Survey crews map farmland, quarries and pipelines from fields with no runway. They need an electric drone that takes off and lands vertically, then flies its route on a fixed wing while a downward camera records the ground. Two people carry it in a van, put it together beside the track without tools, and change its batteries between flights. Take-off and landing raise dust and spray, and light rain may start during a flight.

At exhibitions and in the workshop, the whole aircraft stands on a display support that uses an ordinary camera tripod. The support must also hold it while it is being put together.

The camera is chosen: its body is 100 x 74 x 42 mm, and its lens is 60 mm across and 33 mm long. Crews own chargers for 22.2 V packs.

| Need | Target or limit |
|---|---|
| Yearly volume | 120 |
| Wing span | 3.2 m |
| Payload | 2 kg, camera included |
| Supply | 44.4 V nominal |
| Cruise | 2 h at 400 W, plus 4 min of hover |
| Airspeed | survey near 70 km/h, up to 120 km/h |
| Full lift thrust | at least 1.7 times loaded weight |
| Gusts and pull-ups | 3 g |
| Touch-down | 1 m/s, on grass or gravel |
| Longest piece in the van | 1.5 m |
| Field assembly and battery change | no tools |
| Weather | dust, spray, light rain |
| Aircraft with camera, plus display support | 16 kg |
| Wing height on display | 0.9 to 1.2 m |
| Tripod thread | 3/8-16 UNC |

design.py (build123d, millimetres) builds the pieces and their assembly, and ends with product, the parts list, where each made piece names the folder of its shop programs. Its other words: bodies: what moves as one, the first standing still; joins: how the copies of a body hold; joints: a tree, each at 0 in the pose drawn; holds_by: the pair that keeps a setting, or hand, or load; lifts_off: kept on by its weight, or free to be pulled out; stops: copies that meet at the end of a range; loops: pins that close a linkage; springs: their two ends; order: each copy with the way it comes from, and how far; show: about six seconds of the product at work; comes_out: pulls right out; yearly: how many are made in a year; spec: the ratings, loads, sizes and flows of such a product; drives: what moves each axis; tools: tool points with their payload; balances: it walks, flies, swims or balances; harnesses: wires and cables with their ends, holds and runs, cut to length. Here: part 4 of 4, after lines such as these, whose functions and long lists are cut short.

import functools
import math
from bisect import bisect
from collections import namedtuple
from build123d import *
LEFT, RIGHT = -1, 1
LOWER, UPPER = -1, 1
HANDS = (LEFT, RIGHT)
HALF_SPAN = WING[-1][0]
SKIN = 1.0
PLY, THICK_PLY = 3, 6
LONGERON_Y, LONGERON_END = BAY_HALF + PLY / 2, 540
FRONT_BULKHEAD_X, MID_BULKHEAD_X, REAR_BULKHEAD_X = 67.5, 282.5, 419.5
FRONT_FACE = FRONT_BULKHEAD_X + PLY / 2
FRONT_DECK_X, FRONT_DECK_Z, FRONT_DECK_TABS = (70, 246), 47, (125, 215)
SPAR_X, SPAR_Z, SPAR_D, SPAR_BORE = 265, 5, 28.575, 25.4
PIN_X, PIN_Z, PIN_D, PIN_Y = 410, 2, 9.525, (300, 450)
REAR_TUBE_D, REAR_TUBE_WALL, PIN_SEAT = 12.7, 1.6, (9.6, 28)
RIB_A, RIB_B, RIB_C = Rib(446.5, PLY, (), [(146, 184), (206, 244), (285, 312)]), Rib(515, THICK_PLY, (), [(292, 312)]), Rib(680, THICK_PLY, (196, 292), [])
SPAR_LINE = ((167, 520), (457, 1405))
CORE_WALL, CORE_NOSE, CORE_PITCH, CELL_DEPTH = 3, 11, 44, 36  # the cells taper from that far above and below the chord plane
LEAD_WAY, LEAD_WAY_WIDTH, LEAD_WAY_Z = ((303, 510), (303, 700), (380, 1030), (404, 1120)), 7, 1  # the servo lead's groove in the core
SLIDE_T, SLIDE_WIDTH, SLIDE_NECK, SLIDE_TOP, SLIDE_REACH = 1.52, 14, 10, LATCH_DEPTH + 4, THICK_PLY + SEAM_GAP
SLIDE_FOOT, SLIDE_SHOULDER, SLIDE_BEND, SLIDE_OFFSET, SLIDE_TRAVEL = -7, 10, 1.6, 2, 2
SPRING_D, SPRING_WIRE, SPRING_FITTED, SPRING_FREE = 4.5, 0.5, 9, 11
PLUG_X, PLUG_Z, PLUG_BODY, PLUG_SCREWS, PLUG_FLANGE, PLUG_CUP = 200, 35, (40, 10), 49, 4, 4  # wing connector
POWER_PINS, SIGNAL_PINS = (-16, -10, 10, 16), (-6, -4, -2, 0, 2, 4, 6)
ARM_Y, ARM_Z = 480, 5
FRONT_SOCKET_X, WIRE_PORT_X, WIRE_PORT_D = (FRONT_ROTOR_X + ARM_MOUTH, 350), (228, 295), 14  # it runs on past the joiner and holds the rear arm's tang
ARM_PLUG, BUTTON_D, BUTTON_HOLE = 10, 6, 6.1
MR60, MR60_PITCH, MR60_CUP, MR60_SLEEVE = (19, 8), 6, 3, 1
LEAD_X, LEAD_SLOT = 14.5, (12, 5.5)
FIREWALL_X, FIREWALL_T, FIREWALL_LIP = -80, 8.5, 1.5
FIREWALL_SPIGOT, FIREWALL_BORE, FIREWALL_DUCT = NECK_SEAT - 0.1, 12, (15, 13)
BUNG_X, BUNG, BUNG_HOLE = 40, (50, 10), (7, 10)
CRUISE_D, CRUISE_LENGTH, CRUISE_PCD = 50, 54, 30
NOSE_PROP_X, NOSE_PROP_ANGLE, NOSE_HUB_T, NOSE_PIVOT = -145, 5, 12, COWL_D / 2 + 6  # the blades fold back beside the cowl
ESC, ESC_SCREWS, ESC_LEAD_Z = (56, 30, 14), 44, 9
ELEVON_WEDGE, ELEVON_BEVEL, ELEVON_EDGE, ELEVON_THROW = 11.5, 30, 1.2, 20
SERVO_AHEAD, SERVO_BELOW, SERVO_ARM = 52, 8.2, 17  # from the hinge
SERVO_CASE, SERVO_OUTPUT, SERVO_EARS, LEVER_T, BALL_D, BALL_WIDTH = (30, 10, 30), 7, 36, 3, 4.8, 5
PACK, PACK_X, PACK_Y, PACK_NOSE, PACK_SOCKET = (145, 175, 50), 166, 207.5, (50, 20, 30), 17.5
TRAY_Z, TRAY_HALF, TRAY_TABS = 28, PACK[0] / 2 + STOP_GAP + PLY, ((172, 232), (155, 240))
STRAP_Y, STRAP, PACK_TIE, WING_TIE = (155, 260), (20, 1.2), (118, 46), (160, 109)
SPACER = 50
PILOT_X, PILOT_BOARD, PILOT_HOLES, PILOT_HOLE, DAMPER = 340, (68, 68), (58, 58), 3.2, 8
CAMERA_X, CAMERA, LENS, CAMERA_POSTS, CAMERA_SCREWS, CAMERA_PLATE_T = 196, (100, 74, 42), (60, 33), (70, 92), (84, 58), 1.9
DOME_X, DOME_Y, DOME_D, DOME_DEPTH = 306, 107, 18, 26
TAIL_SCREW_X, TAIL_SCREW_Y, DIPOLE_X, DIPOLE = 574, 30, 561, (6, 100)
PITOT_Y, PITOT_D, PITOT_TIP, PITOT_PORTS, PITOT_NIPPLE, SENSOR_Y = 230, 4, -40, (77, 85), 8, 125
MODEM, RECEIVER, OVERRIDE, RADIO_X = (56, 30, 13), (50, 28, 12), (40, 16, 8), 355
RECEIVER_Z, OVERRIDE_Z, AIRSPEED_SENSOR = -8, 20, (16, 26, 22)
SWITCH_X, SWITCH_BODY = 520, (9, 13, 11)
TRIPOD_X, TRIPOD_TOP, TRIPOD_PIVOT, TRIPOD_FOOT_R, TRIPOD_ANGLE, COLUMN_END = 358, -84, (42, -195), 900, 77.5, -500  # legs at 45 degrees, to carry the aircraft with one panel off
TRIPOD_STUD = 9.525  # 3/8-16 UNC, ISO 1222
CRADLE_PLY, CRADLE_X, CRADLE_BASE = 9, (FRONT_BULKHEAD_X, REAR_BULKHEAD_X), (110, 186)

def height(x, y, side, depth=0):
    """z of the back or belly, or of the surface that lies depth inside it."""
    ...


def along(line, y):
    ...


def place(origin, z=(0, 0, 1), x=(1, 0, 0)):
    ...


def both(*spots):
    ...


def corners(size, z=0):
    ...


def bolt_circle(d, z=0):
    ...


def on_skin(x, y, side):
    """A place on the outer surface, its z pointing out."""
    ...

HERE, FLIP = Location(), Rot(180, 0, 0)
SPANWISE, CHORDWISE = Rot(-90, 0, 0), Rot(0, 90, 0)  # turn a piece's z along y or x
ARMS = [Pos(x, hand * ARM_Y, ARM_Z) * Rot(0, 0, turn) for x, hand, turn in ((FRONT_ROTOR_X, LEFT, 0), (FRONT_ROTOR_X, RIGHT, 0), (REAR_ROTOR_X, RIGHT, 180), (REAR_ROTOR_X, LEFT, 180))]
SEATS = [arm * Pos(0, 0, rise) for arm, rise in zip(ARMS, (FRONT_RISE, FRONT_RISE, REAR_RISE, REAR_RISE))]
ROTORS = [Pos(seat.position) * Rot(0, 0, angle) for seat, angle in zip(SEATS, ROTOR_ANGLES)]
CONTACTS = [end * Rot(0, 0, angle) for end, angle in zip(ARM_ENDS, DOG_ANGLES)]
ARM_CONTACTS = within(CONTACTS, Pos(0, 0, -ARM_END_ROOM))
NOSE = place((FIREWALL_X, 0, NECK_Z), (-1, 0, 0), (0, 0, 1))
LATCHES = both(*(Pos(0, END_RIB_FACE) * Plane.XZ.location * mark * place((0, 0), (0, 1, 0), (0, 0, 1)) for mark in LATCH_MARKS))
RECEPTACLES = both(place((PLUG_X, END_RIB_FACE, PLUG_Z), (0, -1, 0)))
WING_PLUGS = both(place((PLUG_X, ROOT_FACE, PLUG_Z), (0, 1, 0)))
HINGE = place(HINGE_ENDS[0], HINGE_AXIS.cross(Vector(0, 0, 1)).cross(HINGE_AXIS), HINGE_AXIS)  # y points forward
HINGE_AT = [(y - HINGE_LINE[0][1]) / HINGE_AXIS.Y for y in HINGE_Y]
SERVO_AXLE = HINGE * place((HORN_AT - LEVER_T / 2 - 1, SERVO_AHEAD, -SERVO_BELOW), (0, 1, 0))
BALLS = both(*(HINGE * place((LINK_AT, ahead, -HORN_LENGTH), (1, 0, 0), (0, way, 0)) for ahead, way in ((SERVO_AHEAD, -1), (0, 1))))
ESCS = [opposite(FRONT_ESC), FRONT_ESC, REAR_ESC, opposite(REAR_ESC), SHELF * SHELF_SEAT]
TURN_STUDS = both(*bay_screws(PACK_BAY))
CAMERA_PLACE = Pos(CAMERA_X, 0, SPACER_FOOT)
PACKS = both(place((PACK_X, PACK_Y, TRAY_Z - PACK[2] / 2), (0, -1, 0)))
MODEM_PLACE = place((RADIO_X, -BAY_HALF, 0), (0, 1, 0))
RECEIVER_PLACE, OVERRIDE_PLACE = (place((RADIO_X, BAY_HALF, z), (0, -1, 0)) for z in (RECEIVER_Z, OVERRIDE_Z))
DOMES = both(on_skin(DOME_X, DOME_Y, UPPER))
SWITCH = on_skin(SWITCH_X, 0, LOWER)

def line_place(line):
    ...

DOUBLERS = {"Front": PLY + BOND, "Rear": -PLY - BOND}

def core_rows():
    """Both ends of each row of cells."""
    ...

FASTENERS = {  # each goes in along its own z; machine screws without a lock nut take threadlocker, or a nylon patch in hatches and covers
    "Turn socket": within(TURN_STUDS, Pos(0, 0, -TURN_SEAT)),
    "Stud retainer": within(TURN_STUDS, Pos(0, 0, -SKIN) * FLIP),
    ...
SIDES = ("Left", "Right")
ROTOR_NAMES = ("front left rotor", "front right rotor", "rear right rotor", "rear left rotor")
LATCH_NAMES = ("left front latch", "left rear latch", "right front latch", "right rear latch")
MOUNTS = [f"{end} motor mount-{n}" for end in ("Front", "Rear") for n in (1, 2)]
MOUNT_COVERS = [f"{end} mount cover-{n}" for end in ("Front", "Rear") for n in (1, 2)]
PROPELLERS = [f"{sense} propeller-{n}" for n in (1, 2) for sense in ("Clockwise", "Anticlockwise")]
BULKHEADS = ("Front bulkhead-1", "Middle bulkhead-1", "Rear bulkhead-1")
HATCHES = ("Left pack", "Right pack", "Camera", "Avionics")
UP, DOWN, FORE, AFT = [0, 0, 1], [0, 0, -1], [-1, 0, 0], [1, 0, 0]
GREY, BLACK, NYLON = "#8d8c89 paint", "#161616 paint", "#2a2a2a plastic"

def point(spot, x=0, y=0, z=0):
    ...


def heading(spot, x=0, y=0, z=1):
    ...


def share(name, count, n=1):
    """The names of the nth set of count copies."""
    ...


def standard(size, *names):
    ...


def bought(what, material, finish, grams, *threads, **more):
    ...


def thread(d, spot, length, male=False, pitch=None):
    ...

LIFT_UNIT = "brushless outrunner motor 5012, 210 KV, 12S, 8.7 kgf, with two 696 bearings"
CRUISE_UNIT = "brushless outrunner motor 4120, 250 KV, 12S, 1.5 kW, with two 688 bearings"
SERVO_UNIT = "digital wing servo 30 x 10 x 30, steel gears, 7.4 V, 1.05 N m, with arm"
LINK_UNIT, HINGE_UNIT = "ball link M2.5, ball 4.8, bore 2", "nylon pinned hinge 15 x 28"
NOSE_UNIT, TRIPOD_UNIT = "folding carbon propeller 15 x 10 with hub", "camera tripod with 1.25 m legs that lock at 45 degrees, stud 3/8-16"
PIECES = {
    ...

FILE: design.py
    "Lift bearing outer ring": bought(LIFT_UNIT, "steel", "steel", 2.6),
    "Lift bearing inner ring": bought(LIFT_UNIT, "steel", "steel", 1.4),
    "Cruise motor base": bought(CRUISE_UNIT, "aluminium", "black anodised", 34, *(thread(4, spot, 6) for spot in bolt_circle(CRUISE_PCD))),
    "Cruise motor stator": bought(CRUISE_UNIT, "copper", "copper", 150),
    "Cruise motor bell": bought(CRUISE_UNIT, "steel", "#38322f paint", 112, thread(6, Pos(0, 0, FIREWALL_X - NOSE_PROP_X + NOSE_HUB_T / 2 - 1), 12, male=True)),
    "Cruise bearing outer ring": bought(CRUISE_UNIT, "steel", "steel", 2.5),
    "Cruise bearing inner ring": bought(CRUISE_UNIT, "steel", "steel", 1.5),
    "Clockwise propeller": bought("carbon propeller 18 x 6.5, clockwise", "carbon fibre", "#26272a plastic", 38),
    "Anticlockwise propeller": bought("carbon propeller 18 x 6.5, anticlockwise", "carbon fibre", "#26272a plastic", 38),
    "Nose hub": bought(NOSE_UNIT, "aluminium", "black anodised", 16),
    "Nose blade": bought(NOSE_UNIT, "carbon fibre", "#26272a plastic", 13),
    "Motor controller": bought("brushless speed controller 12S, 60 A, opto input, brake, solder pads", "aluminium", "black anodised", 55, *(thread(3, Pos(k * ESC_SCREWS / 2, 0), 6) for k in (-1, 1))),
    "Servo": bought(SERVO_UNIT, "aluminium", "#a3231d paint", 26),
    "Servo arm": bought(SERVO_UNIT, "aluminium", "aluminium", 2, thread(2, Pos(1, 0, -SERVO_ARM) * CHORDWISE, LEVER_T)),
    "Link ball": bought(LINK_UNIT, "brass", "brass", 0.4),
    "Link socket": bought(LINK_UNIT, "PA6", NYLON, 0.3, thread(2.5, Pos(6, 0, 0) * CHORDWISE, 10)),
    "Hinge fixed leaf": bought(HINGE_UNIT, "PA6", "#6e6d6b plastic", 0.4),
    "Hinge moving leaf": bought(HINGE_UNIT, "PA6", "#6e6d6b plastic", 0.3),
    **{f"{s} {half} cap": bought("pultruded carbon strip 12 x 1.2, 932 long", "carbon fibre", "#1c1c1c plastic", 20) for s in SIDES for half in ("upper", "lower")},
    **{f"{h} seal": bought("self-adhesive EPDM foam tape 3 x 2", "foam", "black rubber", 0.5) for h in HATCHES},
    "Neck bung": bought("closed-cell foam cord 50 mm, 10 long, pierced and slit", "foam", "black rubber", 0.6),
    **{f"{end} saddle pad": bought("self-adhesive EPDM foam tape 9 x 4", "foam", "black rubber", 2) for end in ("Front", "Rear")},
    "Stop pad": bought("self-adhesive EPDM foam pad 32 x 14 x 4", "foam", "black rubber", 0.3),
    "Float bush": bought("silicone bush 6 x 3 x 4.4", "silicone", "black rubber", 0.1),
    "Connector sleeve": bought("neoprene sleeve 16 x 1, 10 long", "rubber", "black rubber", 0.6),
    "Vent plug": bought("nylon blanking plug for a 4 mm hole", "PA6", NYLON, 0.05),
    "Turn stud": bought("quarter-turn stud 4 mm with wing head", "stainless steel", "stainless steel", 2.2),
    "Stud retainer": bought("push-on retaining washer 4 mm", "rubber", "black rubber", 0.02),
    "Turn socket": bought("press-in quarter-turn receptacle 4 mm", "brass", "brass", 1.1),
    "Key socket": bought("two-pole board socket for a loop key, 8 mm bullet contacts, 200 A", "PA6", NYLON, 24),
    "Power key": bought("anti-spark loop key, 8 mm bullet contacts, 200 A", "PA6", "#b3201a plastic", 27),
    "Key seal": bought("self-adhesive EPDM foam ring 36 x 26 x 4", "foam", "black rubber", 0.2),
    "Wing receptacle": bought("sealed blind-mate drawer receptacle for float mounting, 4 x 60 A and 7 signal contacts", "PBT-GF30", "#1f5c3a plastic", 17),
    "Wing plug": bought("sealed blind-mate drawer plug, 4 x 60 A and 7 signal contacts", "PBT-GF30", "#1f5c3a plastic", 17, *(thread(3, Pos(k * PLUG_SCREWS / 2, 0), PLUG_FLANGE) for k in (-1, 1))),
    "Socket connector": bought("MR60 three-pole connector, male", "PA6", "#e0b020 plastic", 5),
    "Arm connector": bought("MR60 three-pole connector, female", "PA6", "#e0b020 plastic", 5),
    "Snap button": bought("tube snap button 6 mm, single, for 32 mm tube", "spring steel", "zinc steel", 4, flexible=True),
    "Foot": bought("rubber buffer foot 22 x 34 with steel washer, for 9.5 mm rod", "rubber", "black rubber", 13),
    "Battery pack": bought("lithium polymer pack 6S, 22.2 V, 27 Ah, with protection board, thermistor, fuse, pull tab and AS150 socket", "lithium cells", "#27408b plastic", 2600),
    "Pack strap": bought("hook-and-loop strap 20 x 480", "fabric", "black fabric", 9),
    "Camera": bought("mapping camera 61 MP with 35 mm lens and exposure output, 12 V 8 W", "aluminium", "black anodised", 480, *(thread(3, spot, 6) for spot in corners(CAMERA_SCREWS))),
    "Camera window": bought("coated optical window 62 x 2", "glass", "clear", 15),
    "Spacer": bought("aluminium hexagon spacer M4 x 50, female-female", "aluminium", "aluminium", 4, thread(4, HERE, SPACER)),
    "Damper": bought("rubber vibration mount 8 x 8, two M3 tapped inserts", "rubber", "black rubber", 1.2, thread(3, HERE, DAMPER)),
    "Telemetry modem": bought("telemetry modem 868 MHz, 5 V 4 W", "aluminium", "aluminium", 24),
    "Satellite receiver": bought("dual-aerial RTK GNSS receiver with compass and event input, 5 V 1 W", "aluminium", "#30609a paint", 22),
    "Override receiver": bought("radio control receiver, built-in aerial, 5 V 0.5 W", "ABS", NYLON, 6),
    "Satellite aerial": bought("helical GNSS aerial 18 x 33 with lead", "ABS", "#9a9996 plastic", 11),
    "Telemetry aerial": bought("dipole aerial 868 MHz with lead", "ABS", NYLON, 7),
    "Pitot": bought("pitot-static tube 4 mm", "aluminium", "aluminium", 6),
    "Airspeed sensor": bought("differential pressure sensor, I2C, 5 V 0.1 W", "ABS", NYLON, 8),
    "Arming switch": bought("sealed locking toggle switch, bush M6 x 0.75", "brass", "chrome", 6, thread(6, Pos(0, 0, -SKIN), 7, male=True, pitch=0.75)),
    "Tripod column": bought(TRIPOD_UNIT, "aluminium", BLACK, 520, thread(TRIPOD_STUD, Pos(0, 0, TRIPOD_TOP), 20, male=True, pitch=1.588)),
    "Tripod leg": bought(TRIPOD_UNIT, "aluminium", BLACK, 505),
    "Cradle nut": bought("hexagon nut 3/8-16 UNC", "steel", "zinc steel", 7, thread(TRIPOD_STUD, HERE, 8.3, pitch=1.588)),
    "Cradle washer": bought("wide washer 10.5 x 30 x 2.5", "steel", "zinc steel", 12),
    "Holder pin": bought("slotted spring pin ISO 8752, 3 x 5", "spring steel", "blackened steel", 0.2),
    **standard("ISO7380 M3x5", "Autopilot screw"),
    **standard("ISO7380 M3x6", "Hatch screw", "Cooler screw", "Controller screw", "Camera screw", "Damper screw"),
    **standard("ISO7380 M3x8", "Cover screw", "Cowl screw", "Plug screw"),
    **standard("ISO7380 M3x12", "Latch screw"),
    **standard("ISO7380 M3x16", "Receptacle screw"),
    **standard("ISO7380 M4x10", "Fin screw", "Deck screw", "Spacer screw"),
    **standard("ISO4762 M2x12", "Link screw"),
    **standard("ISO4762 M3x8", "Lift motor screw"),
    **standard("ISO4762 M3x14", "Clamp screw", "Propeller screw"),
    **standard("ISO4762 M3x20", "Blade screw"),
    **standard("ISO4762 M4x14", "Cruise motor screw"),
    **standard("TAPPING 2.2x6.5", "Servo screw", "Post screw", "Fixed leaf screw", "Moving leaf screw", "Holder screw"),
    **standard("TAPPING 2.2x13", "Horn screw"),
    **standard("TAPPING 2.9x9.5", "Carrier screw"),
    **standard("INSERT M3x4", "Hatch insert", "Cooler insert"),
    **standard("INSERT M4x6", "Fin insert"),
    **standard("ISO4032 M2.5", "Pushrod nut"),
    **standard("ISO10511 M2", "Link nut"),
    **standard("ISO10511 M3", "Blade nut", "Latch nut", "Receptacle nut"),
    **standard("ISO7040 M5", "Stud nut"),
    **standard("ISO7040 M6", "Hub nut"),
    **standard("ISO4035 M6x0.75", "Switch nut"),
    **standard("ISO7089 M3", "Receptacle washer"),
    **standard("ISO7089 M5", "Stud washer"),
    **standard("ISO7089 M6", "Hub washer"),
    **standard("ISO2338 4x12", "Keel dowel"),
    **standard("ROD M2.5x36", "Pushrod"),
}


# ---------------------------------------------------------------- joins
def bond(a, *others, by="glue"):
    return [[a, b, by] for b in others]


def panel_joins(n, s):
    ribs, webs = ([f"{kind} {c}-{n}" for c in "ABC"] for kind in ("Rib", "Socket web"))
    return [
        *(join for half in ("upper", "lower") for join in bond(f"{s} {half} skin-1", f"Root rib-{n}", *ribs, *webs, *(f"{s} {name}-1" for name in ("hinge spar", "wing core", "panel strip", f"{half} cap")))),
        *bond(f"{s} lower skin-1", f"{s} upper skin-1", f"{s} cooler frame-1", f"{s} servo frame-1"),
        *bond(f"{s} upper skin-1", f"Vent plug-{n}"),
        *bond(f"{s} cooler frame-1", *share("Cooler insert", 4, n), by="press"),  # knurled and melted in
        *bond(f"Spar web-{n}", f"{s} upper cap-1", f"{s} lower cap-1", *ribs[1:]),
        *(join for which in DOUBLERS for join in bond(f"{which} doubler-{n}", f"Spar web-{n}", *ribs[1:])),
        *bond(f"Root rib-{n}", f"Root facing-{n}", f"Joiner sleeve-{n}", f"Incidence pin-{n}", f"Keel dowel-{n}"),
        *bond(f"Joiner sleeve-{n}", *ribs, f"Tube plug-{2 * n}"),
        *bond(ribs[0], *webs, f"Incidence pin-{n}"), *bond(ribs[1], *webs),
        *bond(f"Front socket-{n}", *webs, f"Joiner sleeve-{n}", f"Tang bush-{n}", f"{s} socket fairing-1"),
        *bond(f"Socket tang-{n}", f"Tang bush-{n}", f"Rear socket-{n}"),
        *bond(f"Leg-{n}", f"{s} socket fairing-1", f"Foot-{n}"),
    ]


def centre_joins(n, s):
    plies = f"End rib-{n}", f"End facing-{n}"
    return [
        *(join for shell in ("Upper shell-1", "Lower shell-1") for join in bond(shell, f"Longeron-{n}", plies[1], f"{s} fin socket-1", f"{s} centre strip-1")),
        *bond(f"Longeron-{n}", *BULKHEADS, "Front deck-1", "Avionics tray-1", f"Pack tray-{n}", "Main spar tube-1", "Rear spar tube-1"),
        *bond(*plies, *BULKHEADS, f"Pack tray-{n}", "Main spar tube-1", "Rear spar tube-1"),
        *bond(f"Pack tray-{n}", *share("Pack stop", 4, n)), *([stop, pad, "glue"] for stop, pad in zip(share("Pack stop", 4, n), share("Stop pad", 4, n))),
        *bond(f"{s} pack frame-1", *share("Turn socket", 6, n), by="press"),  # knurled and melted in
        *bond("Main spar tube-1", f"Tube plug-{2 * n - 1}"),
        *bond("Upper shell-1", f"Satellite aerial-{n}"),
        *bond(f"Fin-{n}", f"Fin shoe-{n}"), *bond(f"Fin shoe-{n}", *share("Fin insert", 2, n), by="press"),  # the inserts are knurled and melted in
        *(join for strap in share("Pack strap", 2, n) for join in bond(strap, f"Battery pack-{n}", f"Pack tray-{n}", by="tie")),  # closed by hook and loop, and opened to change a pack
        *bond(f"Cradle rail-{n}", "Cradle base-1", "Front saddle-1", "Rear saddle-1"),
    ]


JOINS = [
    *(join for n, s in enumerate(SIDES, 1) for join in (*centre_joins(n, s), *panel_joins(n, s))),
    *bond("Lower shell-1", "Upper shell-1", *BULKHEADS, *(f"{h} frame-1" for h in HATCHES)), *bond("Upper shell-1", *BULKHEADS),
    *(join for h in HATCHES for join in (*bond(f"{h} frame-1", f"{h} seal-1"), *bond(f"{h} hatch-1", f"{h} rim-1"))),
    *bond("Window bezel-1", "Camera hatch-1", "Camera window-1"), *bond("Camera hatch-1", "Key seal-1"),
    *bond("Front bulkhead-1", "Neck-1", "Neck collar-1", "Pitot-1"),
    *(join for name in ("Neck collar-1", "Neck fairing-1") for join in bond(name, "Neck-1", "Upper shell-1", "Lower shell-1")), *bond("Neck-1", "Neck bung-1", by="press"),
    *bond("Key socket-1", "Power board-1", by="solder"), *bond("Key socket-1", "Power key-1", by="press"),  # the key is held by its sprung contacts
    *(join for k in range(1, len(TURN_STUDS) + 1) for join in ([f"Turn stud-{k}", f"Turn socket-{k}", "snap"], [f"Stud retainer-{k}", f"Turn stud-{k}", "press"])),
    *bond("Aerial carrier-1", "Telemetry aerial-1"),
    *([f"{end} saddle-1", f"{end} saddle pad-1", "glue"] for end in ("Front", "Rear")),
    # Sensor and radios sit on double-sided foam tape and peel off
    *bond("Front bulkhead-1", "Airspeed sensor-1"), *bond("Longeron-1", "Telemetry modem-1"), *bond("Longeron-2", "Satellite receiver-1", "Override receiver-1"),
    *(join for n in (1, 2, 3, 4) for join in (*bond(f"Connector sleeve-{n}", f"Socket plug holder-{n}", f"Socket connector-{n}"),
                                              *bond(f"Arm plug holder-{n}", f"Arm connector-{n}"), *bond(f"Arm plug holder-{n}", f"Holder pin-{n}", by="press"))),
    *([mount, f"Arm-{n}", "clamp"] for n, mount in enumerate(MOUNTS, 1)),
    *(join for n, h in enumerate((*HATCHES[2:], "Left servo", "Right servo"), 1) for join in bond(f"{h} frame-1", *share("Hatch insert", 4, n), by="press")),  # knurled and melted in
    *([f"Snap button-{n}", f"Arm-{n}", "snap"] for n in (1, 2, 3, 4)),
]


# ---------------------------------------------------------------- order of assembly
def put(names, way=None, travel=0, **more):
    return {"put": [names] if isinstance(names, str) else list(names), **({"from": list(way), "travel": travel} if way else {}), **more}


def fasten(name, count=None, n=1, travel=16):
    """Steps for the nth set of count fasteners; those that go the same way share a step."""
    count, ways = count or len(FASTENERS[name]), {}
    for copy, spot in zip(share(name, count, n), FASTENERS[name][count * (n - 1):]):
        ways.setdefault(tuple(heading(spot)), []).append(copy)
    return [put(names, way, travel) for way, names in ways.items()]


def group(name, *moves):
    return {"group": name, "steps": list(moves)}


def motor_parts(kind, n):
    return [f"{kind} motor base-{n}", f"{kind} motor stator-{n}", f"{kind} motor bell-{n}", *share(f"{kind} bearing outer ring", 2, n), *share(f"{kind} bearing inner ring", 2, n)]


def frame_side(n, out, inward):
    return [
        put(f"Pack tray-{n}", out, 260), put(share("Pack stop", 4, n), DOWN, 30), put(share("Stop pad", 4, n), DOWN, 30),
        put(f"End rib-{n}", out, 30), put(f"End facing-{n}", out, 30), put(f"Tube plug-{2 * n - 1}", out, 220),
        put(share("Latch slide", 2, n), UP, 50), put(share("Latch spring", 2, n), inward, 10), put(share("Latch housing", 2, n), path=[[5 * v for v in inward], [0, 0, 50]]),
        *fasten("Latch screw", 4, n), *fasten("Latch nut", 4, n, 8),
        put(f"Wing receptacle-{n}", inward, 20), put(share("Float bush", 2, n), inward, 8), *fasten("Receptacle screw", 2, n, 20), *fasten("Receptacle washer", 2, n, 12), *fasten("Receptacle nut", 2, n, 12),
    ]


def centre_order():
    return [
        group("centre frame", put("Longeron-1"), put(["Front deck-1", "Avionics tray-1"], [0, 1, 0], 20), put("Longeron-2", [0, 1, 0], 20),
              put(["Middle bulkhead-1", "Rear bulkhead-1"], UP, 120), put("Front bulkhead-1", FORE, 20), put(["Main spar tube-1", "Rear spar tube-1"], [0, 1, 0], 660),
              *frame_side(1, [0, -1, 0], [0, 1, 0]), *frame_side(2, [0, 1, 0], [0, -1, 0]),
              put("Neck collar-1", FORE, 20), put("Neck-1", FORE, 80), put("Neck bung-1", AFT, 35), put("Airspeed sensor-1", DOWN, 60),
              put(share("Spacer", 8), DOWN, 100), *fasten("Deck screw"), put(share("Damper", 4), DOWN, 80), *fasten("Damper screw"),
              put(["Telemetry modem-1", "Override receiver-1"], DOWN, 80), put("Satellite receiver-1", DOWN, 60)),
        group("payload", put("Camera plate-1"), put("Camera-1", UP, 50), *fasten("Camera screw")),
        group("belly", put("Lower shell-1"), put([f"{h} frame-1" for h in HATCHES], UP, 60), *fasten("Turn socket"), *fasten("Hatch insert", 8), put([f"{h} seal-1" for h in HATCHES], DOWN, 30),
              put("Arming switch-1", heading(SWITCH, z=-1), 30), put("Switch nut-1", heading(SWITCH), 25)),
        group("power unit", put("Power board-1"), put("Key socket-1", DOWN, 10)),
        group("cruise drive", put(motor_parts("Cruise", 1)), put("Firewall-1", AFT, 20), put("Nose shelf-1", AFT, 20), *fasten("Cruise motor screw"),
              put("Motor controller-5", DOWN, 50), *fasten("Controller screw", 2, 5)),
        group("centre body", put("Upper shell-1"), *(put(f"Satellite aerial-{n}", heading(dome, z=-1), 90) for n, dome in enumerate(DOMES, 1)),
              put("Aerial carrier-1", DOWN, 30), *fasten("Carrier screw"), put("Telemetry aerial-1", path=[[0, 92, 0], [0, 0, -20]]),
              put([f"{s} centre strip-1" for s in SIDES], DOWN, 30), put("@centre frame", DOWN, 100), put("Pitot-1", AFT, 112), put([f"{s} fin socket-1" for s in SIDES], DOWN, 80), put("@cruise drive", FORE, 120),
              put("@power unit", DOWN, 60), *fasten("Spacer screw", 4, 1), put("Autopilot board-1", DOWN, 80), *fasten("Autopilot screw"),
              put("@belly", DOWN, 80), put("@payload", DOWN, 100), *fasten("Spacer screw", 4, 2),
              put("Neck fairing-1", FORE, 240), put("Cowl-1", FORE, 130), *fasten("Cowl screw")),
    ]


def panel_order(n, s, hand):
    side, out, inward = s.lower(), [0, hand, 0], [0, -hand, 0]
    front, rear, axle = n, 5 - n, heading(BALLS[2 * n - 1])
    return [
        group(f"{side} root", put(f"Root rib-{n}"), put(f"Root facing-{n}", inward, 10), put(share("Latch stud", 2, n), inward, 25), *fasten("Stud washer", 2, n), *fasten("Stud nut", 2, n),
              put(f"Wing plug-{n}", out, 20), *fasten("Plug screw", 2, n), put(f"Keel dowel-{n}", inward, 15)),
        *(group(f"{ROTOR_NAMES[k - 1]} contact", put(f"Socket plug holder-{k}"), *(put(f"{name}-{k}", heading(CONTACTS[k - 1]), 20) for name in ("Connector sleeve", "Socket connector"))) for k in (front, rear)),
        group(f"{side} spar", put(f"Spar web-{n}"), put(f"Front doubler-{n}", FORE, 10), put(f"Rear doubler-{n}", AFT, 10)),
        group(f"{side} arm box", put(f"Rib A-{n}"), put([f"Socket web {c}-{n}" for c in "ABC"], out, 15), put(f"Rib B-{n}", out, 15),
              put(f"@{side} spar", heading(both(line_place(SPAR_LINE))[n - 1], 1, 0, 0), 15), put(f"Rib C-{n}", UP, 50),
              put(f"Front socket-{n}", FORE, 260), put([f"Joiner sleeve-{n}", f"Incidence pin-{n}"], inward, 250), put(f"@{side} root", inward, 50), put(f"Tube plug-{2 * n}", out, 15),
              put(f"Tang bush-{n}", AFT, 50), put(f"Socket tang-{n}", AFT, 150), put(f"Rear socket-{n}", AFT, 80),
              put(f"@{ROTOR_NAMES[front - 1]} contact", FORE, 100), put(f"@{ROTOR_NAMES[rear - 1]} contact", AFT, 100)),
        group(f"{side} controllers", put(f"Cooling plate-{n}"), put([f"Motor controller-{k}" for k in (front, rear)], heading(ESCS[front - 1]), 10),
              *fasten("Controller screw", 2, front), *fasten("Controller screw", 2, rear)),
        group(f"{side} servo", put(f"{s} servo cover-1"), put([f"Servo-{n}", f"Servo arm-{n}"], UP, 30), *fasten("Servo screw", 2, n)),
        group(f"{side} elevon", put(f"{s} elevon-1"), put(f"Horn-{n}", DOWN, 20), *fasten("Horn screw", 2, n),
              *(put(leaves, UP, 10) for leaves in zip(share("Hinge moving leaf", 4, n), share("Hinge fixed leaf", 4, n))), *fasten("Moving leaf screw", 8, n)),
        group(f"{side} pushrod", put(f"Pushrod-{n}"),
              *(put(names, heading(BALLS[k - 1], -1, 0, 0), 12) for k in (2 * n - 1, 2 * n) for names in (f"Pushrod nut-{k}", [f"Link socket-{k}", f"Link ball-{k}"]))),
        group(f"{side} panel", put(f"{s} lower skin-1"), put([f"{s} cooler frame-1", f"{s} servo frame-1", f"{s} lower cap-1"], UP, 40),
              *fasten("Cooler insert", 4, n), *fasten("Hatch insert", 4, n + 2), put(f"@{side} arm box", UP, 60),
              put([f"{s} wing core-1", f"{s} panel strip-1"], UP, 70), put(f"{s} hinge spar-1", UP, 30), put(f"{s} upper cap-1", UP, 30), put(f"{s} upper skin-1", UP, 80),
              *fasten("Post screw", 2, n), *fasten("Vent plug", 1, n),
              put(f"@{side} controllers", heading(ESCS[front - 1], z=-1), 40), *fasten("Cooler screw", 4, n), put(f"@{side} servo", DOWN, 40), *fasten("Hatch screw", 4, n + 2),
              put(f"{s} socket fairing-1", FORE, 190), put(f"Leg-{n}", DOWN, 50), put(f"Foot-{n}", DOWN, 20), *fasten("Holder screw", 1, front), *fasten("Holder screw", 1, rear),
              put(f"@{side} elevon", AFT, 100), *fasten("Fixed leaf screw", 8, n), put(f"@{side} pushrod", DOWN, 20), *fasten("Link screw", 2, n), *fasten("Link nut", 2, n, 6),
              put(f"Keel-{n}", inward, 40), put(f"Joiner-{n}", inward, 380)),
    ]


def arm_order(n):
    inward = heading(ARMS[n - 1], 1, 0, 0)
    return group(f"{ROTOR_NAMES[n - 1]} arm", put(MOUNTS[n - 1]), put(motor_parts("Lift", n), UP, 20), *fasten("Lift motor screw", 4, n),
                 put(f"Arm-{n}", inward, 30), *fasten("Clamp screw", 2, n), put(f"Snap button-{n}", inward, 100),
                 put(f"Arm plug holder-{n}", inward, 20), put(f"Arm connector-{n}", inward, 20), *fasten("Holder pin", 1, n), put(MOUNT_COVERS[n - 1], DOWN, 70), *fasten("Cover screw", 1, n, 65))


def final_order():
    latches = [{f"Latch slide-{k}": heading(LATCHES[k - 1], z=-SLIDE_TRAVEL) for k in pair} for pair in ((1, 2), (3, 4))]
    return [
        *(group(f"{s.lower()} fin", put(f"Fin shoe-{n}"), *fasten("Fin insert", 2, n), put(f"Fin-{n}", UP, 40)) for n, s in enumerate(SIDES, 1)),
        group("nose propeller", put(["Nose hub-1", *share("Nose blade", 2)]), *fasten("Blade screw", travel=25), *fasten("Blade nut")),
        *(group(f"{s.lower()} pack hatch", put(f"{s} pack hatch-1"), put(f"{s} pack rim-1", UP, 30), *fasten("Stud retainer", 6, n, 3)) for n, s in enumerate(SIDES, 1)),
        group("camera hatch", put("Camera hatch-1"), put(["Camera rim-1", "Window bezel-1", "Key seal-1"], UP, 15), put("Camera window-1", UP, 15)),
        group("avionics hatch", put("Avionics hatch-1"), put("Avionics rim-1", UP, 20)),
        group("aircraft", put("@centre body"), put("@left fin", UP, 50), put("@right fin", UP, 50), *fasten("Fin screw", travel=35),
              put("@left panel", [0, -1, 0], 200, aside=latches[0]), put("@right panel", [0, 1, 0], 200, aside=latches[1]),
              *(put(f"@{name} arm", heading(arm, -1, 0, 0), 90) for name, arm in zip(ROTOR_NAMES, ARMS)),
              put(PROPELLERS, UP, 20), put(share("Propeller cap", 4), UP, 10), *fasten("Propeller screw"),
              put("@nose propeller", FORE, 35), *fasten("Hub washer"), *fasten("Hub nut"),
              put(share("Battery pack", 2), DOWN, 80), put(share("Pack strap", 4), in_place="tied"),
              *(put(f"@{h.lower()} hatch", DOWN, 30) for h in HATCHES), *fasten("Hatch screw", 8),
              *(put(f"Turn stud-{k}", heading(spot), 12, turn={"at": point(spot), "axis": heading(spot), "angle": -90}) for k, spot in enumerate(TURN_STUDS, 1)),
              put("Power key-1", DOWN, 40)),
    ]


AIRCRAFT_ORDER = [*centre_order(), *panel_order(1, "Left", LEFT), *panel_order(2, "Right", RIGHT), *map(arm_order, (1, 2, 3, 4)), *final_order()]
STAND_ORDER = [put(["Tripod column-1", *share("Tripod leg", 3)]), put("Cradle base-1", UP, 30), put("Cradle washer-1", UP, 20), put("Cradle nut-1", UP, 20), put(share("Cradle rail", 2), UP, 20),
               put(["Front saddle-1", "Rear saddle-1"], UP, 20), put(["Front saddle pad-1", "Rear saddle pad-1"], UP, 20), put("@aircraft", UP, 160)]

# ---------------------------------------------------------------- motion
MOVING = {
    **{name: [f"Lift motor bell-{n}", *share("Lift bearing inner ring", 2, n), PROPELLERS[n - 1], f"Propeller cap-{n}", *share("Propeller screw", 2, n)] for n, name in enumerate(ROTOR_NAMES, 1)},
    "nose propeller": ["Cruise motor bell-1", *share("Cruise bearing inner ring", 2), "Nose hub-1", *share("Nose blade", 2), *share("Blade screw", 2), *share("Blade nut", 2), "Hub washer-1", "Hub nut-1"],
    **{f"{s.lower()} elevon": [f"{s} elevon-1", f"Horn-{n}", *share("Horn screw", 2, n), *share("Hinge moving leaf", 4, n), *share("Moving leaf screw", 8, n),
                               f"Link ball-{2 * n}", f"Link screw-{2 * n}", f"Link nut-{2 * n}"] for n, s in enumerate(SIDES, 1)},
    **{f"{s.lower()} servo arm": [f"Servo arm-{n}", f"Link ball-{2 * n - 1}", f"Link screw-{2 * n - 1}", f"Link nut-{2 * n - 1}"] for n, s in enumerate(SIDES, 1)},
    **{f"{s.lower()} pushrod": [f"Pushrod-{n}", *share("Link socket", 2, n), *share("Pushrod nut", 2, n)] for n, s in enumerate(SIDES, 1)},
    **{name: [f"Latch slide-{n}"] for n, name in enumerate(LATCH_NAMES, 1)},
}
AIRFRAME = [name for stage in AIRCRAFT_ORDER for move in stage["steps"] for name in move["put"] if name[0] != "@" and not any(name in names for names in MOVING.values())]


def hinge(name, at, axis, on="airframe", **more):
    return {"name": name, "type": "hinge", "on": on, "moves": name, "at": at, "axis": axis, **more}


def elevon_joints(n, side, hand):
    """Positive angles lower the trailing edge."""
    frame = both(HINGE)[n - 1]
    axis = heading(frame, hand, 0, 0)
    return [hinge(f"{side} elevon", point(frame, HINGE_AT[1]), axis, range=[-ELEVON_THROW, ELEVON_THROW]),
            hinge(f"{side} servo arm", point(both(SERVO_AXLE)[n - 1]), axis),
            hinge(f"{side} pushrod", point(BALLS[2 * n - 2]), axis, on=f"{side} servo arm")]  # ball links that work in one plane


def rotors(turns):
    return {name: 360 * turns * sense for name, sense in zip(ROTOR_NAMES, (-1, 1, -1, 1))}


# ---------------------------------------------------------------- wiring
# 44.4 V: two fused packs, put in series by the power key on the power board. At its rated torque each lift controller takes 22 A through a wing harness,
#   the blind-mate connector and a panel harness, and gives its motor 26 A through a phase and an arm harness: 88 A in all, where a loaded hover takes 80.
#   The cruise controller takes 26 A in a climb and 9 A in cruise. For the seconds of a transition the packs give 114 A. Controllers bear 60 A.
# 7.4 V: each servo, by its wing and panel harness. 12 V: the camera. 5 V, fed twice: airspeed sensor, autopilot and, from it, the radios. Each of these five feeds has its own fuse and regulator.
# The motors have no encoders. The arming switch gates all five motor signals on the autopilot board, which holds the gate open in flight.
PACK_VOLTS, LIFT_AMPS, CRUISE_AMPS, PHASE_AMPS, SERVO_AMPS = 44.4, 22, 26, 26, 0.8
HOVER_AMPS = len(ROTORS) * LIFT_AMPS
PACK_NETS = {"J1": ["PACK+", "KEY1"], "J2": ["KEY2", "GND"]}
WING_POWER_NETS, FEED_NETS = ["VBUS", "GND", "GND", "VBUS"], ["GND", "VBUS"]
LINK_NETS = ["+5V", "+5V", "SCL", "SDA", "M5", "M4", "M3", "M2", "M1", "ELEVON2", "ELEVON1", "TRIGGER", "EVENT", "GND", "GND"]
# The camera's lead has a second ground, for its signals: with five ways, its 12 V plugs fit none of the 5 V sockets.
CAMERA_NETS, AIRSPEED_NETS = ["+12V", "TRIGGER", "EVENT", "GND", "GND"], ["+5V", "SCL", "SDA", "GND"]
GNSS_NETS, MODEM_NETS = ["+5V", "GNSS_TX", "GNSS_RX", "SCL", "SDA", "EVENT", "GND"], ["+5V", "MODEM_TX", "MODEM_RX", "GND"]
OVERRIDE_NETS, ARMING_NETS = ["+5V", "RC", "GND"], ["ARM", "GND"]


def panel_nets(n):
    """The signal contacts of a wing connector: front controller, servo, rear controller."""
    return [f"M{n}", "GND", "GND", f"+7V4_{n}", f"ELEVON{n}", "GND", f"M{5 - n}"]


def way(*points, hand=RIGHT, frame=HERE):
    return [point(frame, x, hand * y, z) for x, y, z in points]


def header(board, reference):
    return {"board": f"{board} board-1", "ref": reference}


def feed(k):
    """The XT60 of controller k on the power board."""
    return {**header("Power", f"J{10 + k}"), "keyed": "all five carry the same bus, so any will do"}


def terminal(copy, by, spot, pins=(), **more):
    """Wires leave along the place's z; pins lie along its x."""
    return {"on": copy, "by": by, "at": point(spot), "out": heading(spot), "row": heading(spot, 1, 0, 0), **({"pins": {str(k): point(spot, x) for k, x in enumerate(pins, 1)}} if pins else {}), **more}


def hold(at, towards, hand=RIGHT, **how):
    return {**how, "at": way(at, hand=hand)[0], "along": [towards[0], hand * towards[1], towards[2]]}


def conductor(net, a, b, size, amps):
    colour = "black" if net == "GND" else "red" if net[0] in "+V" else "white"
    return [net, a, b, f"AWG{size} silicone {colour}", 0.01 if colour == "white" else amps]


def controller_supply(k, **more):
    return terminal(f"Motor controller-{k}", "solder", ESCS[k - 1] * place((-ESC[0] / 2, 0, ESC_LEAD_Z), FORE, (0, 1, 0)), (-4, 4, -0.8, 0.8), **more)


def controller_phases(k):
    return terminal(f"Motor controller-{k}", "solder", ESCS[k - 1] * place((ESC[0] / 2, 0, ESC_LEAD_Z), AFT, (0, 1, 0)), pitch=5)


def wing_cups(copy, spot):
    return terminal(copy, "solder", spot * Pos(0, 0, PLUG_FLANGE + PLUG_CUP), (*POWER_PINS, *SIGNAL_PINS))


def arm_cups(copy, contact):
    return terminal(copy, "solder", contact * place((0, 0, ARM_PLUG + MR60_CUP), x=(0, 1, 0)), pitch=MR60_PITCH)


def phases(name, after, a, b, *run, **cover):
    wires = [[net, f"a.{k}", f"b.{k}", f"AWG14 silicone {colour}", PHASE_AMPS] for k, (net, colour) in enumerate(zip("UVW", ("blue", "yellow", "orange")), 1)]
    return {"name": name, "after": after, "ends": {"a": a, "b": b}, "runs": [{"via": ["a", *run, "b"], **cover}], "wires": wires}


def signal_lead(name, after, a, b, nets, amps, *run, holds=None):
    return {"name": name, "after": after, "ends": {"a": a, "b": b}, "holds": holds or {}, "runs": [{"via": ["a", *run, "b"], "cover": "twisted" if len(nets) < 8 else "braid"}],
            "wires": [conductor(net, f"a.{k}", f"b.{k}", 26, amps) for k, net in enumerate(nets, 1)]}


def ready_made(name, after, kind, d, a, b, *run, holds=None):
    return {"name": name, "after": after, "ends": {"a": a, "b": b}, "holds": holds or {}, "runs": [["a", *run, "b"]], "cables": [{"kind": kind, "d": d, "from": "a", "to": "b"}]}


def pack_harness(n, s, hand):
    socket = PACKS[n - 1] * place((PACK_SOCKET, 0, (PACK[1] + PACK_NOSE[1]) / 2), FORE, (0, 1, 0))
    return {
        "name": f"{s} pack", "after": "@power unit",
        "ends": {"board": header("Power", f"J{n}"), "pack": terminal(f"Battery pack-{n}", "AS150", socket, keyed="each lead reaches only its own bay")},
        "holds": {"tie": hold((*PACK_TIE, FRONT_DECK_Z - 7.5), (0, 1, 0), hand, tie="Front deck-1")},
        "runs": [["board", 63, "tie", 120, *way((116, LONGERON_Y, 22), (126, 102, 2), hand=hand), "pack"]],
        "wires": [[net, f"board.{k}", f"pack.{k}", f"AWG6 silicone {colour}", HOVER_AMPS] for k, (net, colour) in enumerate(zip(PACK_NETS[f"J{n}"], ("red", "black")), 1)],
    }

def wing_harness(n, s, hand):
    """From the power board over the pack tray to the seam."""
    tray, z = f"Pack tray-{n}", TRAY_Z + THICK_PLY + 6.5
    return {
        "name": f"{s} wing", "after": "@power unit",
        "ends": {"front": feed(n), "rear": feed(5 - n), "signals": header("Power", f"J{n + 2}"), "seam": wing_cups(f"Wing receptacle-{n}", RECEPTACLES[n - 1])},
        "holds": {"fork": hold((88, 64, 33), (0.3, 1, 0), hand), "tie": hold((*WING_TIE, z), (0, 1, 0), hand, tie=tray),
                  "tape 1": hold((168, 171, z), (0.3, 1, 0), hand, by="tape", on=tray), "tape 2": hold((PLUG_X, 276, z), (0, 1, 0), hand, by="tape", on=tray)},
        "runs": [["front", 43, "fork"], ["rear", 40, "fork"], ["signals", 70, "fork"],
                 {"via": ["fork", 95, "tie", 65, "tape 1", 116, "tape 2"], "cover": "braid"}, ["tape 2", 36, "seam"]],
        "wires": [*(conductor(net, end, f"seam.{k}", 14, LIFT_AMPS) for k, (net, end) in enumerate(zip(WING_POWER_NETS, ("rear.2", "rear.1", "front.1", "front.2")), 1)),
                  *(conductor(net, f"signals.{k}", f"seam.{k + 4}", 24, SERVO_AMPS) for k, net in enumerate(panel_nets(n), 1))],
    }


def panel_harness(n, s, hand):
    """From the seam to both lift controllers, and through the ribs' windows and the core's groove to the servo."""
    via = functools.partial(way, hand=hand)
    walls = [core_rows()[k][1] + CORE_WALL / 2 for k in (0, 3, 6, 10)]
    groove = [(next(leg for leg in zip(LEAD_WAY, LEAD_WAY[1:]) if y < leg[1][1]), y) for y in walls]
    dabs = {f"dab {k}": hold((along(leg, y), y, LEAD_WAY_Z + 1.8), (leg[1][0] - leg[0][0], leg[1][1] - leg[0][1], 0), hand, by="glue", on=f"{s} wing core-1") for k, (leg, y) in enumerate(groove, 1)}
    servo = terminal(f"Servo-{n}", "JST PH 3", both(SERVO_AXLE)[n - 1] * place((-SERVO_CASE[0], 0, SERVO_CASE[2] / 2), FORE, UP))
    power = zip(WING_POWER_NETS, ("rear.1", "rear.2", "front.2", "front.1"))
    signals = zip(panel_nets(n), ("front.3", "front.4", "servo.1", "servo.2", "servo.3", "rear.4", "rear.3"))
    return {
        "name": f"{s} panel", "after": f"{s} upper cap-1",
        "ends": {"seam": wing_cups(f"Wing plug-{n}", WING_PLUGS[n - 1]), "front": controller_supply(n), "rear": controller_supply(5 - n), "servo": servo},
        "holds": {"fork": hold((PLUG_X, 376, 30), (0, 1, -0.3), hand), **dabs},
        "runs": [["seam", 38, "fork"],
                 ["fork", 135, *via((180, 408, 20), (145, 410, 12), (134, 406, -6)), "front"],
                 ["fork", 135, *via((184, 396, 16), (148, 380, 12), (134, 372, -6)), "rear"],
                 {"via": ["fork", 272, *via((220, 405, 30), (SPAR_X, 415, 28), (300, RIB_A.y, 20), (302, ARM_Y, 26), (302, RIB_B.y, 12)),
                          "dab 1", 164, *via((*LEAD_WAY[1], 3)), "dab 2", 145, "dab 3", 187, "dab 4", 92, "servo"], "cover": "twisted"}],
        "wires": [*(conductor(net, f"seam.{k}", end, 14, LIFT_AMPS) for k, (net, end) in enumerate(power, 1)),
                  *(conductor(net, f"seam.{k}", end, 24, SERVO_AMPS) for k, (net, end) in enumerate(signals, 5))],
    }


def rotor_harnesses(k):
    """The phases from a lift controller to the arm's socket, and from the arm's plug to the motor."""
    name, contact, (end, side, _) = ROTOR_NAMES[k - 1].capitalize(), CONTACTS[k - 1], ROTOR_NAMES[k - 1].split()
    front, rear = WIRE_PORT_X
    in_panel, in_arm, points = {
        "front": (280, 250, [(234, 416, -12), (230, RIB_A.y, 3), (front, 464, ARM_Z), (208, ARM_Y, ARM_Z)]),
        "rear": (325, 235, [(SPAR_X, 384, -18), (rear, 420, -6), (rear, RIB_A.y, 3), (rear, 464, ARM_Z), (315, ARM_Y, ARM_Z), (425, ARM_Y, ARM_Z)]),
    }[end]
    motor = terminal(f"Lift motor base-{k}", "lead", SEATS[k - 1] * place((LEAD_X, 0, 0), DOWN, (0, 1, 0)), pitch=3)
    return [
        phases(f"{name} phases", f"Socket connector-{k}", controller_phases(k), arm_cups(f"Socket connector-{k}", contact),
               in_panel, *way(*points, hand=LEFT if side == "left" else RIGHT), cover="braid"),
        phases(f"{name} arm", f"Arm connector-{k}", motor, arm_cups(f"Arm connector-{k}", ARM_CONTACTS[k - 1] * Rot(0, 180, 0)),
               in_arm, *way((17, 0, 7), (30, 0, 0), (135, 9, 0), (190, 9, 0), frame=ARMS[k - 1]), cover="braid"),
    ]


def cruise_harnesses():
    motor = terminal("Cruise motor base-1", "lead", NOSE * place((-FIREWALL_DUCT[0], 0, 0), DOWN, (0, 1, 0)), pitch=3.7)
    supply = {
        "name": "Cruise supply", "after": "@power unit",  # unplugged, it leaves the neck with the cruise drive
        "ends": {"power": feed(5), "signal": header("Power", "J5"), "controller": controller_supply(5, after="Motor controller-5")},
        "holds": {"fork": hold((62, 0, 7), (-1, 0, -0.6))},
        "runs": [["power", 120, *way((88, -12, 41), (86, -26, 30), (78, -14, 17)), "fork"], ["signal", 20, "fork"], ["fork", 43, *way((BUNG_X + BUNG[1], 0, 3), (BUNG_X, 0, 3)), "controller"]],
        "wires": [conductor("VBUS", "power.2", "controller.1", 12, CRUISE_AMPS), conductor("GND", "power.1", "controller.2", 12, CRUISE_AMPS),
                  conductor("M5", "signal.1", "controller.3", 26, 0.01), conductor("GND", "signal.2", "controller.4", 26, 0.01)],
    }
    return [supply, phases("Cruise phases", "Motor controller-5", controller_phases(5), motor, 53, cover="sleeve")]


def radio(name, by, x, y=0, **more):
    frame, size = {"Satellite receiver": (RECEIVER_PLACE, RECEIVER), "Override receiver": (OVERRIDE_PLACE, OVERRIDE), "Telemetry modem": (MODEM_PLACE, MODEM)}[name]
    return terminal(f"{name}-1", by, frame * Pos(x, y, size[2]), **more)


def signal_leads():
    power, pilot = "@power unit", "Autopilot board-1"
    camera = terminal("Camera-1", "JST GH 5", CAMERA_PLACE * place((-12, -CAMERA[1] / 2, 12), (0, -1, 0)))
    sensor = terminal("Airspeed sensor-1", "JST GH 4", place((FRONT_FACE + 14, SENSOR_Y - AIRSPEED_SENSOR[1] / 2, 0), (0, -1, 0)))
    switch = terminal("Arming switch-1", "solder", SWITCH * FLIP * Pos(0, 0, SKIN + SWITCH_BODY[2]), pitch=4.7)
    tapes = {name: hold((x, 0, FRONT_DECK_Z - 3.4), AFT, by="tape", on="Front deck-1") for name, x in (("front", 156), ("rear", 237))}
    dab = {"dab": hold((465, -12, height(465, 12, LOWER, SKIN) + 1.5), (1, 0, 0.13), by="glue", on="Lower shell-1")}
    return [
        signal_lead("Link", pilot, header("Power", "J6"), header("Autopilot", "J1"), LINK_NETS, 0.6,
                    60, *way((136, 0, 34)), "front", 82, "rear", 115, *way((268, 0, 34), (288, 0, 8), (301, 0, -4)), holds=tapes),
        signal_lead("Camera", power, header("Power", "J7"), camera, CAMERA_NETS, 0.7, 125, *way((138, -28, 24), (147, -50, 24), (166, -64, 2))),
        signal_lead("Airspeed", power, header("Power", "J8"), sensor, AIRSPEED_NETS, 0.02, 140, *way((138, 26, 16), (143, 48, 12), (126, 64, 0), (102, LONGERON_Y, -2))),
        signal_lead("Satellite receiver", pilot, header("Autopilot", "J2"), radio("Satellite receiver", "JST GH 7", 8), GNSS_NETS, 0.2, 60, *way((356, 32, -6))),
        signal_lead("Override", pilot, header("Autopilot", "J3"), radio("Override receiver", "JST GH 3", -12), OVERRIDE_NETS, 0.1, 55, *way((330, 36, 6))),
        signal_lead("Modem", pilot, header("Autopilot", "J4"), radio("Telemetry modem", "JST GH 4", -8), MODEM_NETS, 0.8, 50, *way((350, -34, -2))),
        signal_lead("Arming", "Switch nut-1", {**header("Autopilot", "J5"), "after": "@belly"}, switch, ARMING_NETS, 0.01,
                    125, *way((385, -12, -12), (REAR_BULKHEAD_X, -12, -13)), "dab", 75, *way((500, -4, 2)), holds=dab),
    ]


def aerial_leads():
    pilot = "Autopilot board-1"
    left, right = (terminal(f"Satellite aerial-{n}", "lead", dome * FLIP * Pos(0, 0, DOME_DEPTH)) for n, dome in enumerate(DOMES, 1))
    lower, upper = (radio("Satellite receiver", "U.FL", -18, y, exit=FORE, row=UP) for y in (-7, 7))
    dipole = terminal("Telemetry aerial-1", "lead", place((DIPOLE_X, -DIPOLE[1] / 2, 0), (0, -1, 0)))
    tape = {"tape": hold((PIN_X, -52, PIN_Z + REAR_TUBE_D / 2 + 1.1), FORE, by="tape", on="Rear spar tube-1")}
    return [
        ready_made("Left satellite aerial", pilot, "coax", 1.8, left, lower, 225, *way((304, -100, 6), (305, -LONGERON_Y, -14), (296, 0, -15), (312, 52, -15))),
        ready_made("Right satellite aerial", pilot, "coax", 1.8, right, upper, 95, *way((304, 100, 6), (305, LONGERON_Y, 0))),
        ready_made("Telemetry aerial", pilot, "coax", 1.8, dipole, radio("Telemetry modem", "U.FL", 18, exit=AFT, row=UP), 170, *way((546, -66, 0), (480, -54, 8)), "tape", 40, holds=tape),
    ]


def pitot_hose(name, x):
    port = terminal("Pitot-1", "fitting", place((x, PITOT_Y - PITOT_NIPPLE, 0), (0, -1, 0)))
    sensor = terminal("Airspeed sensor-1", "fitting", place((x, SENSOR_Y + AIRSPEED_SENSOR[1] / 2, 0), (0, 1, 0)))
    return ready_made(f"{name} pressure", "Pitot-1", "PU hose 4x2.5", 4, port, sensor, 86)


HARNESSES = [
    *(harness(n, s, hand) for n, (s, hand) in enumerate(zip(SIDES, HANDS), 1) for harness in (pack_harness, wing_harness, panel_harness)),
    *(harness for k in (1, 2, 3, 4) for harness in rotor_harnesses(k)),
    *cruise_harnesses(), *signal_leads(), *aerial_leads(), *map(pitot_hose, ("Static", "Total"), PITOT_PORTS),
]

product = {
    "name": "VTOL fixed-wing survey drone",
    "yearly": 120,
    "pieces": PIECES,
    "bodies": {"stand": [], "airframe": AIRFRAME, **MOVING},
    "joins": JOINS,
    "joints": [
        {"name": "take-off", "type": "slide", "on": "stand", "moves": "airframe", "at": point(on_skin(CRADLE_X[1], 0, LOWER)), "axis": UP, "range": [0, 300], "lifts_off": True, "comes_out": True, "holds_by": "load"},
        *(hinge(name, point(seat), UP) for name, seat in zip(ROTOR_NAMES, SEATS)),
        hinge("nose propeller", point(NOSE), FORE),
        *elevon_joints(1, "left", LEFT), *elevon_joints(2, "right", RIGHT),
        *({"name": name, "type": "slide", "on": "airframe", "moves": name, "at": point(latch, SLIDE_T / 2), "axis": heading(latch, z=-1), "range": [0, SLIDE_TRAVEL]} for name, latch in zip(LATCH_NAMES, LATCHES)),
    ],
    "loops": [{"between": [f"{side} pushrod", f"{side} elevon"], "at": point(ball), "axis": heading(ball)} for side, ball in zip(("left", "right"), BALLS[1::2])],
    "stops": [{"joint": name, "at": at, "between": [f"Latch slide-{n}", f"Latch housing-{n}"]} for n, name in enumerate(LATCH_NAMES, 1) for at in (0, SLIDE_TRAVEL)],
    "springs": [{"copy": f"Latch spring-{n}", "from": ["airframe", point(latch, SLIDE_T / 2, 0, SLIDE_FOOT - SPRING_FITTED)], "to": [name, point(latch, SLIDE_T / 2, 0, SLIDE_FOOT)]}
                for n, (name, latch) in enumerate(zip(LATCH_NAMES, LATCHES), 1)],
    "drives": [
        *({"joint": name, "by": [f"Lift motor stator-{n}", f"Lift motor bell-{n}"], "rated": 1.2, "peak": 2.2, "speed": 46800} for n, name in enumerate(ROTOR_NAMES, 1)),
        {"joint": "nose propeller", "by": ["Cruise motor stator-1", "Cruise motor bell-1"], "rated": 1.0, "peak": 1.5, "speed": 57000},
        *({"joint": f"{s.lower()} elevon", "by": [f"Servo-{n}", f"Servo arm-{n}"], "rated": 0.7, "peak": 1.5, "speed": 280} for n, s in enumerate(SIDES, 1)),
    ],
    "tools": [{"on": "Camera plate-1", "at": point(CAMERA_PLACE), "payload_kg": 2}],
    "balances": True,
    "harnesses": HARNESSES,
    "order": [*AIRCRAFT_ORDER, *STAND_ORDER],
    "show": [
        {"move": rotors(2), "seconds": 0.8, "steady": True},
        {"move": {**rotors(6), "take-off": 300}, "seconds": 1.4, "steady": True},
        {"move": {**rotors(8), "nose propeller": 1080, "left elevon": 20, "right elevon": -20}, "seconds": 1, "steady": True},
        {"move": {"nose propeller": 2160, "left elevon": -20, "right elevon": 20}, "seconds": 1, "steady": True},
        {"move": {**rotors(10), "nose propeller": 2880, "left elevon": -15, "right elevon": -15}, "seconds": 0.8, "steady": True},
        {"move": {**rotors(14), "take-off": 0, "left elevon": 0, "right elevon": 0}, "seconds": 1.4, "steady": True},
    ],
    "spec": {"size": [None, 2 * HALF_SPAN, None], "grams": 16000, "volts": PACK_VOLTS, "watts": 400, "run_hours": 2},
}
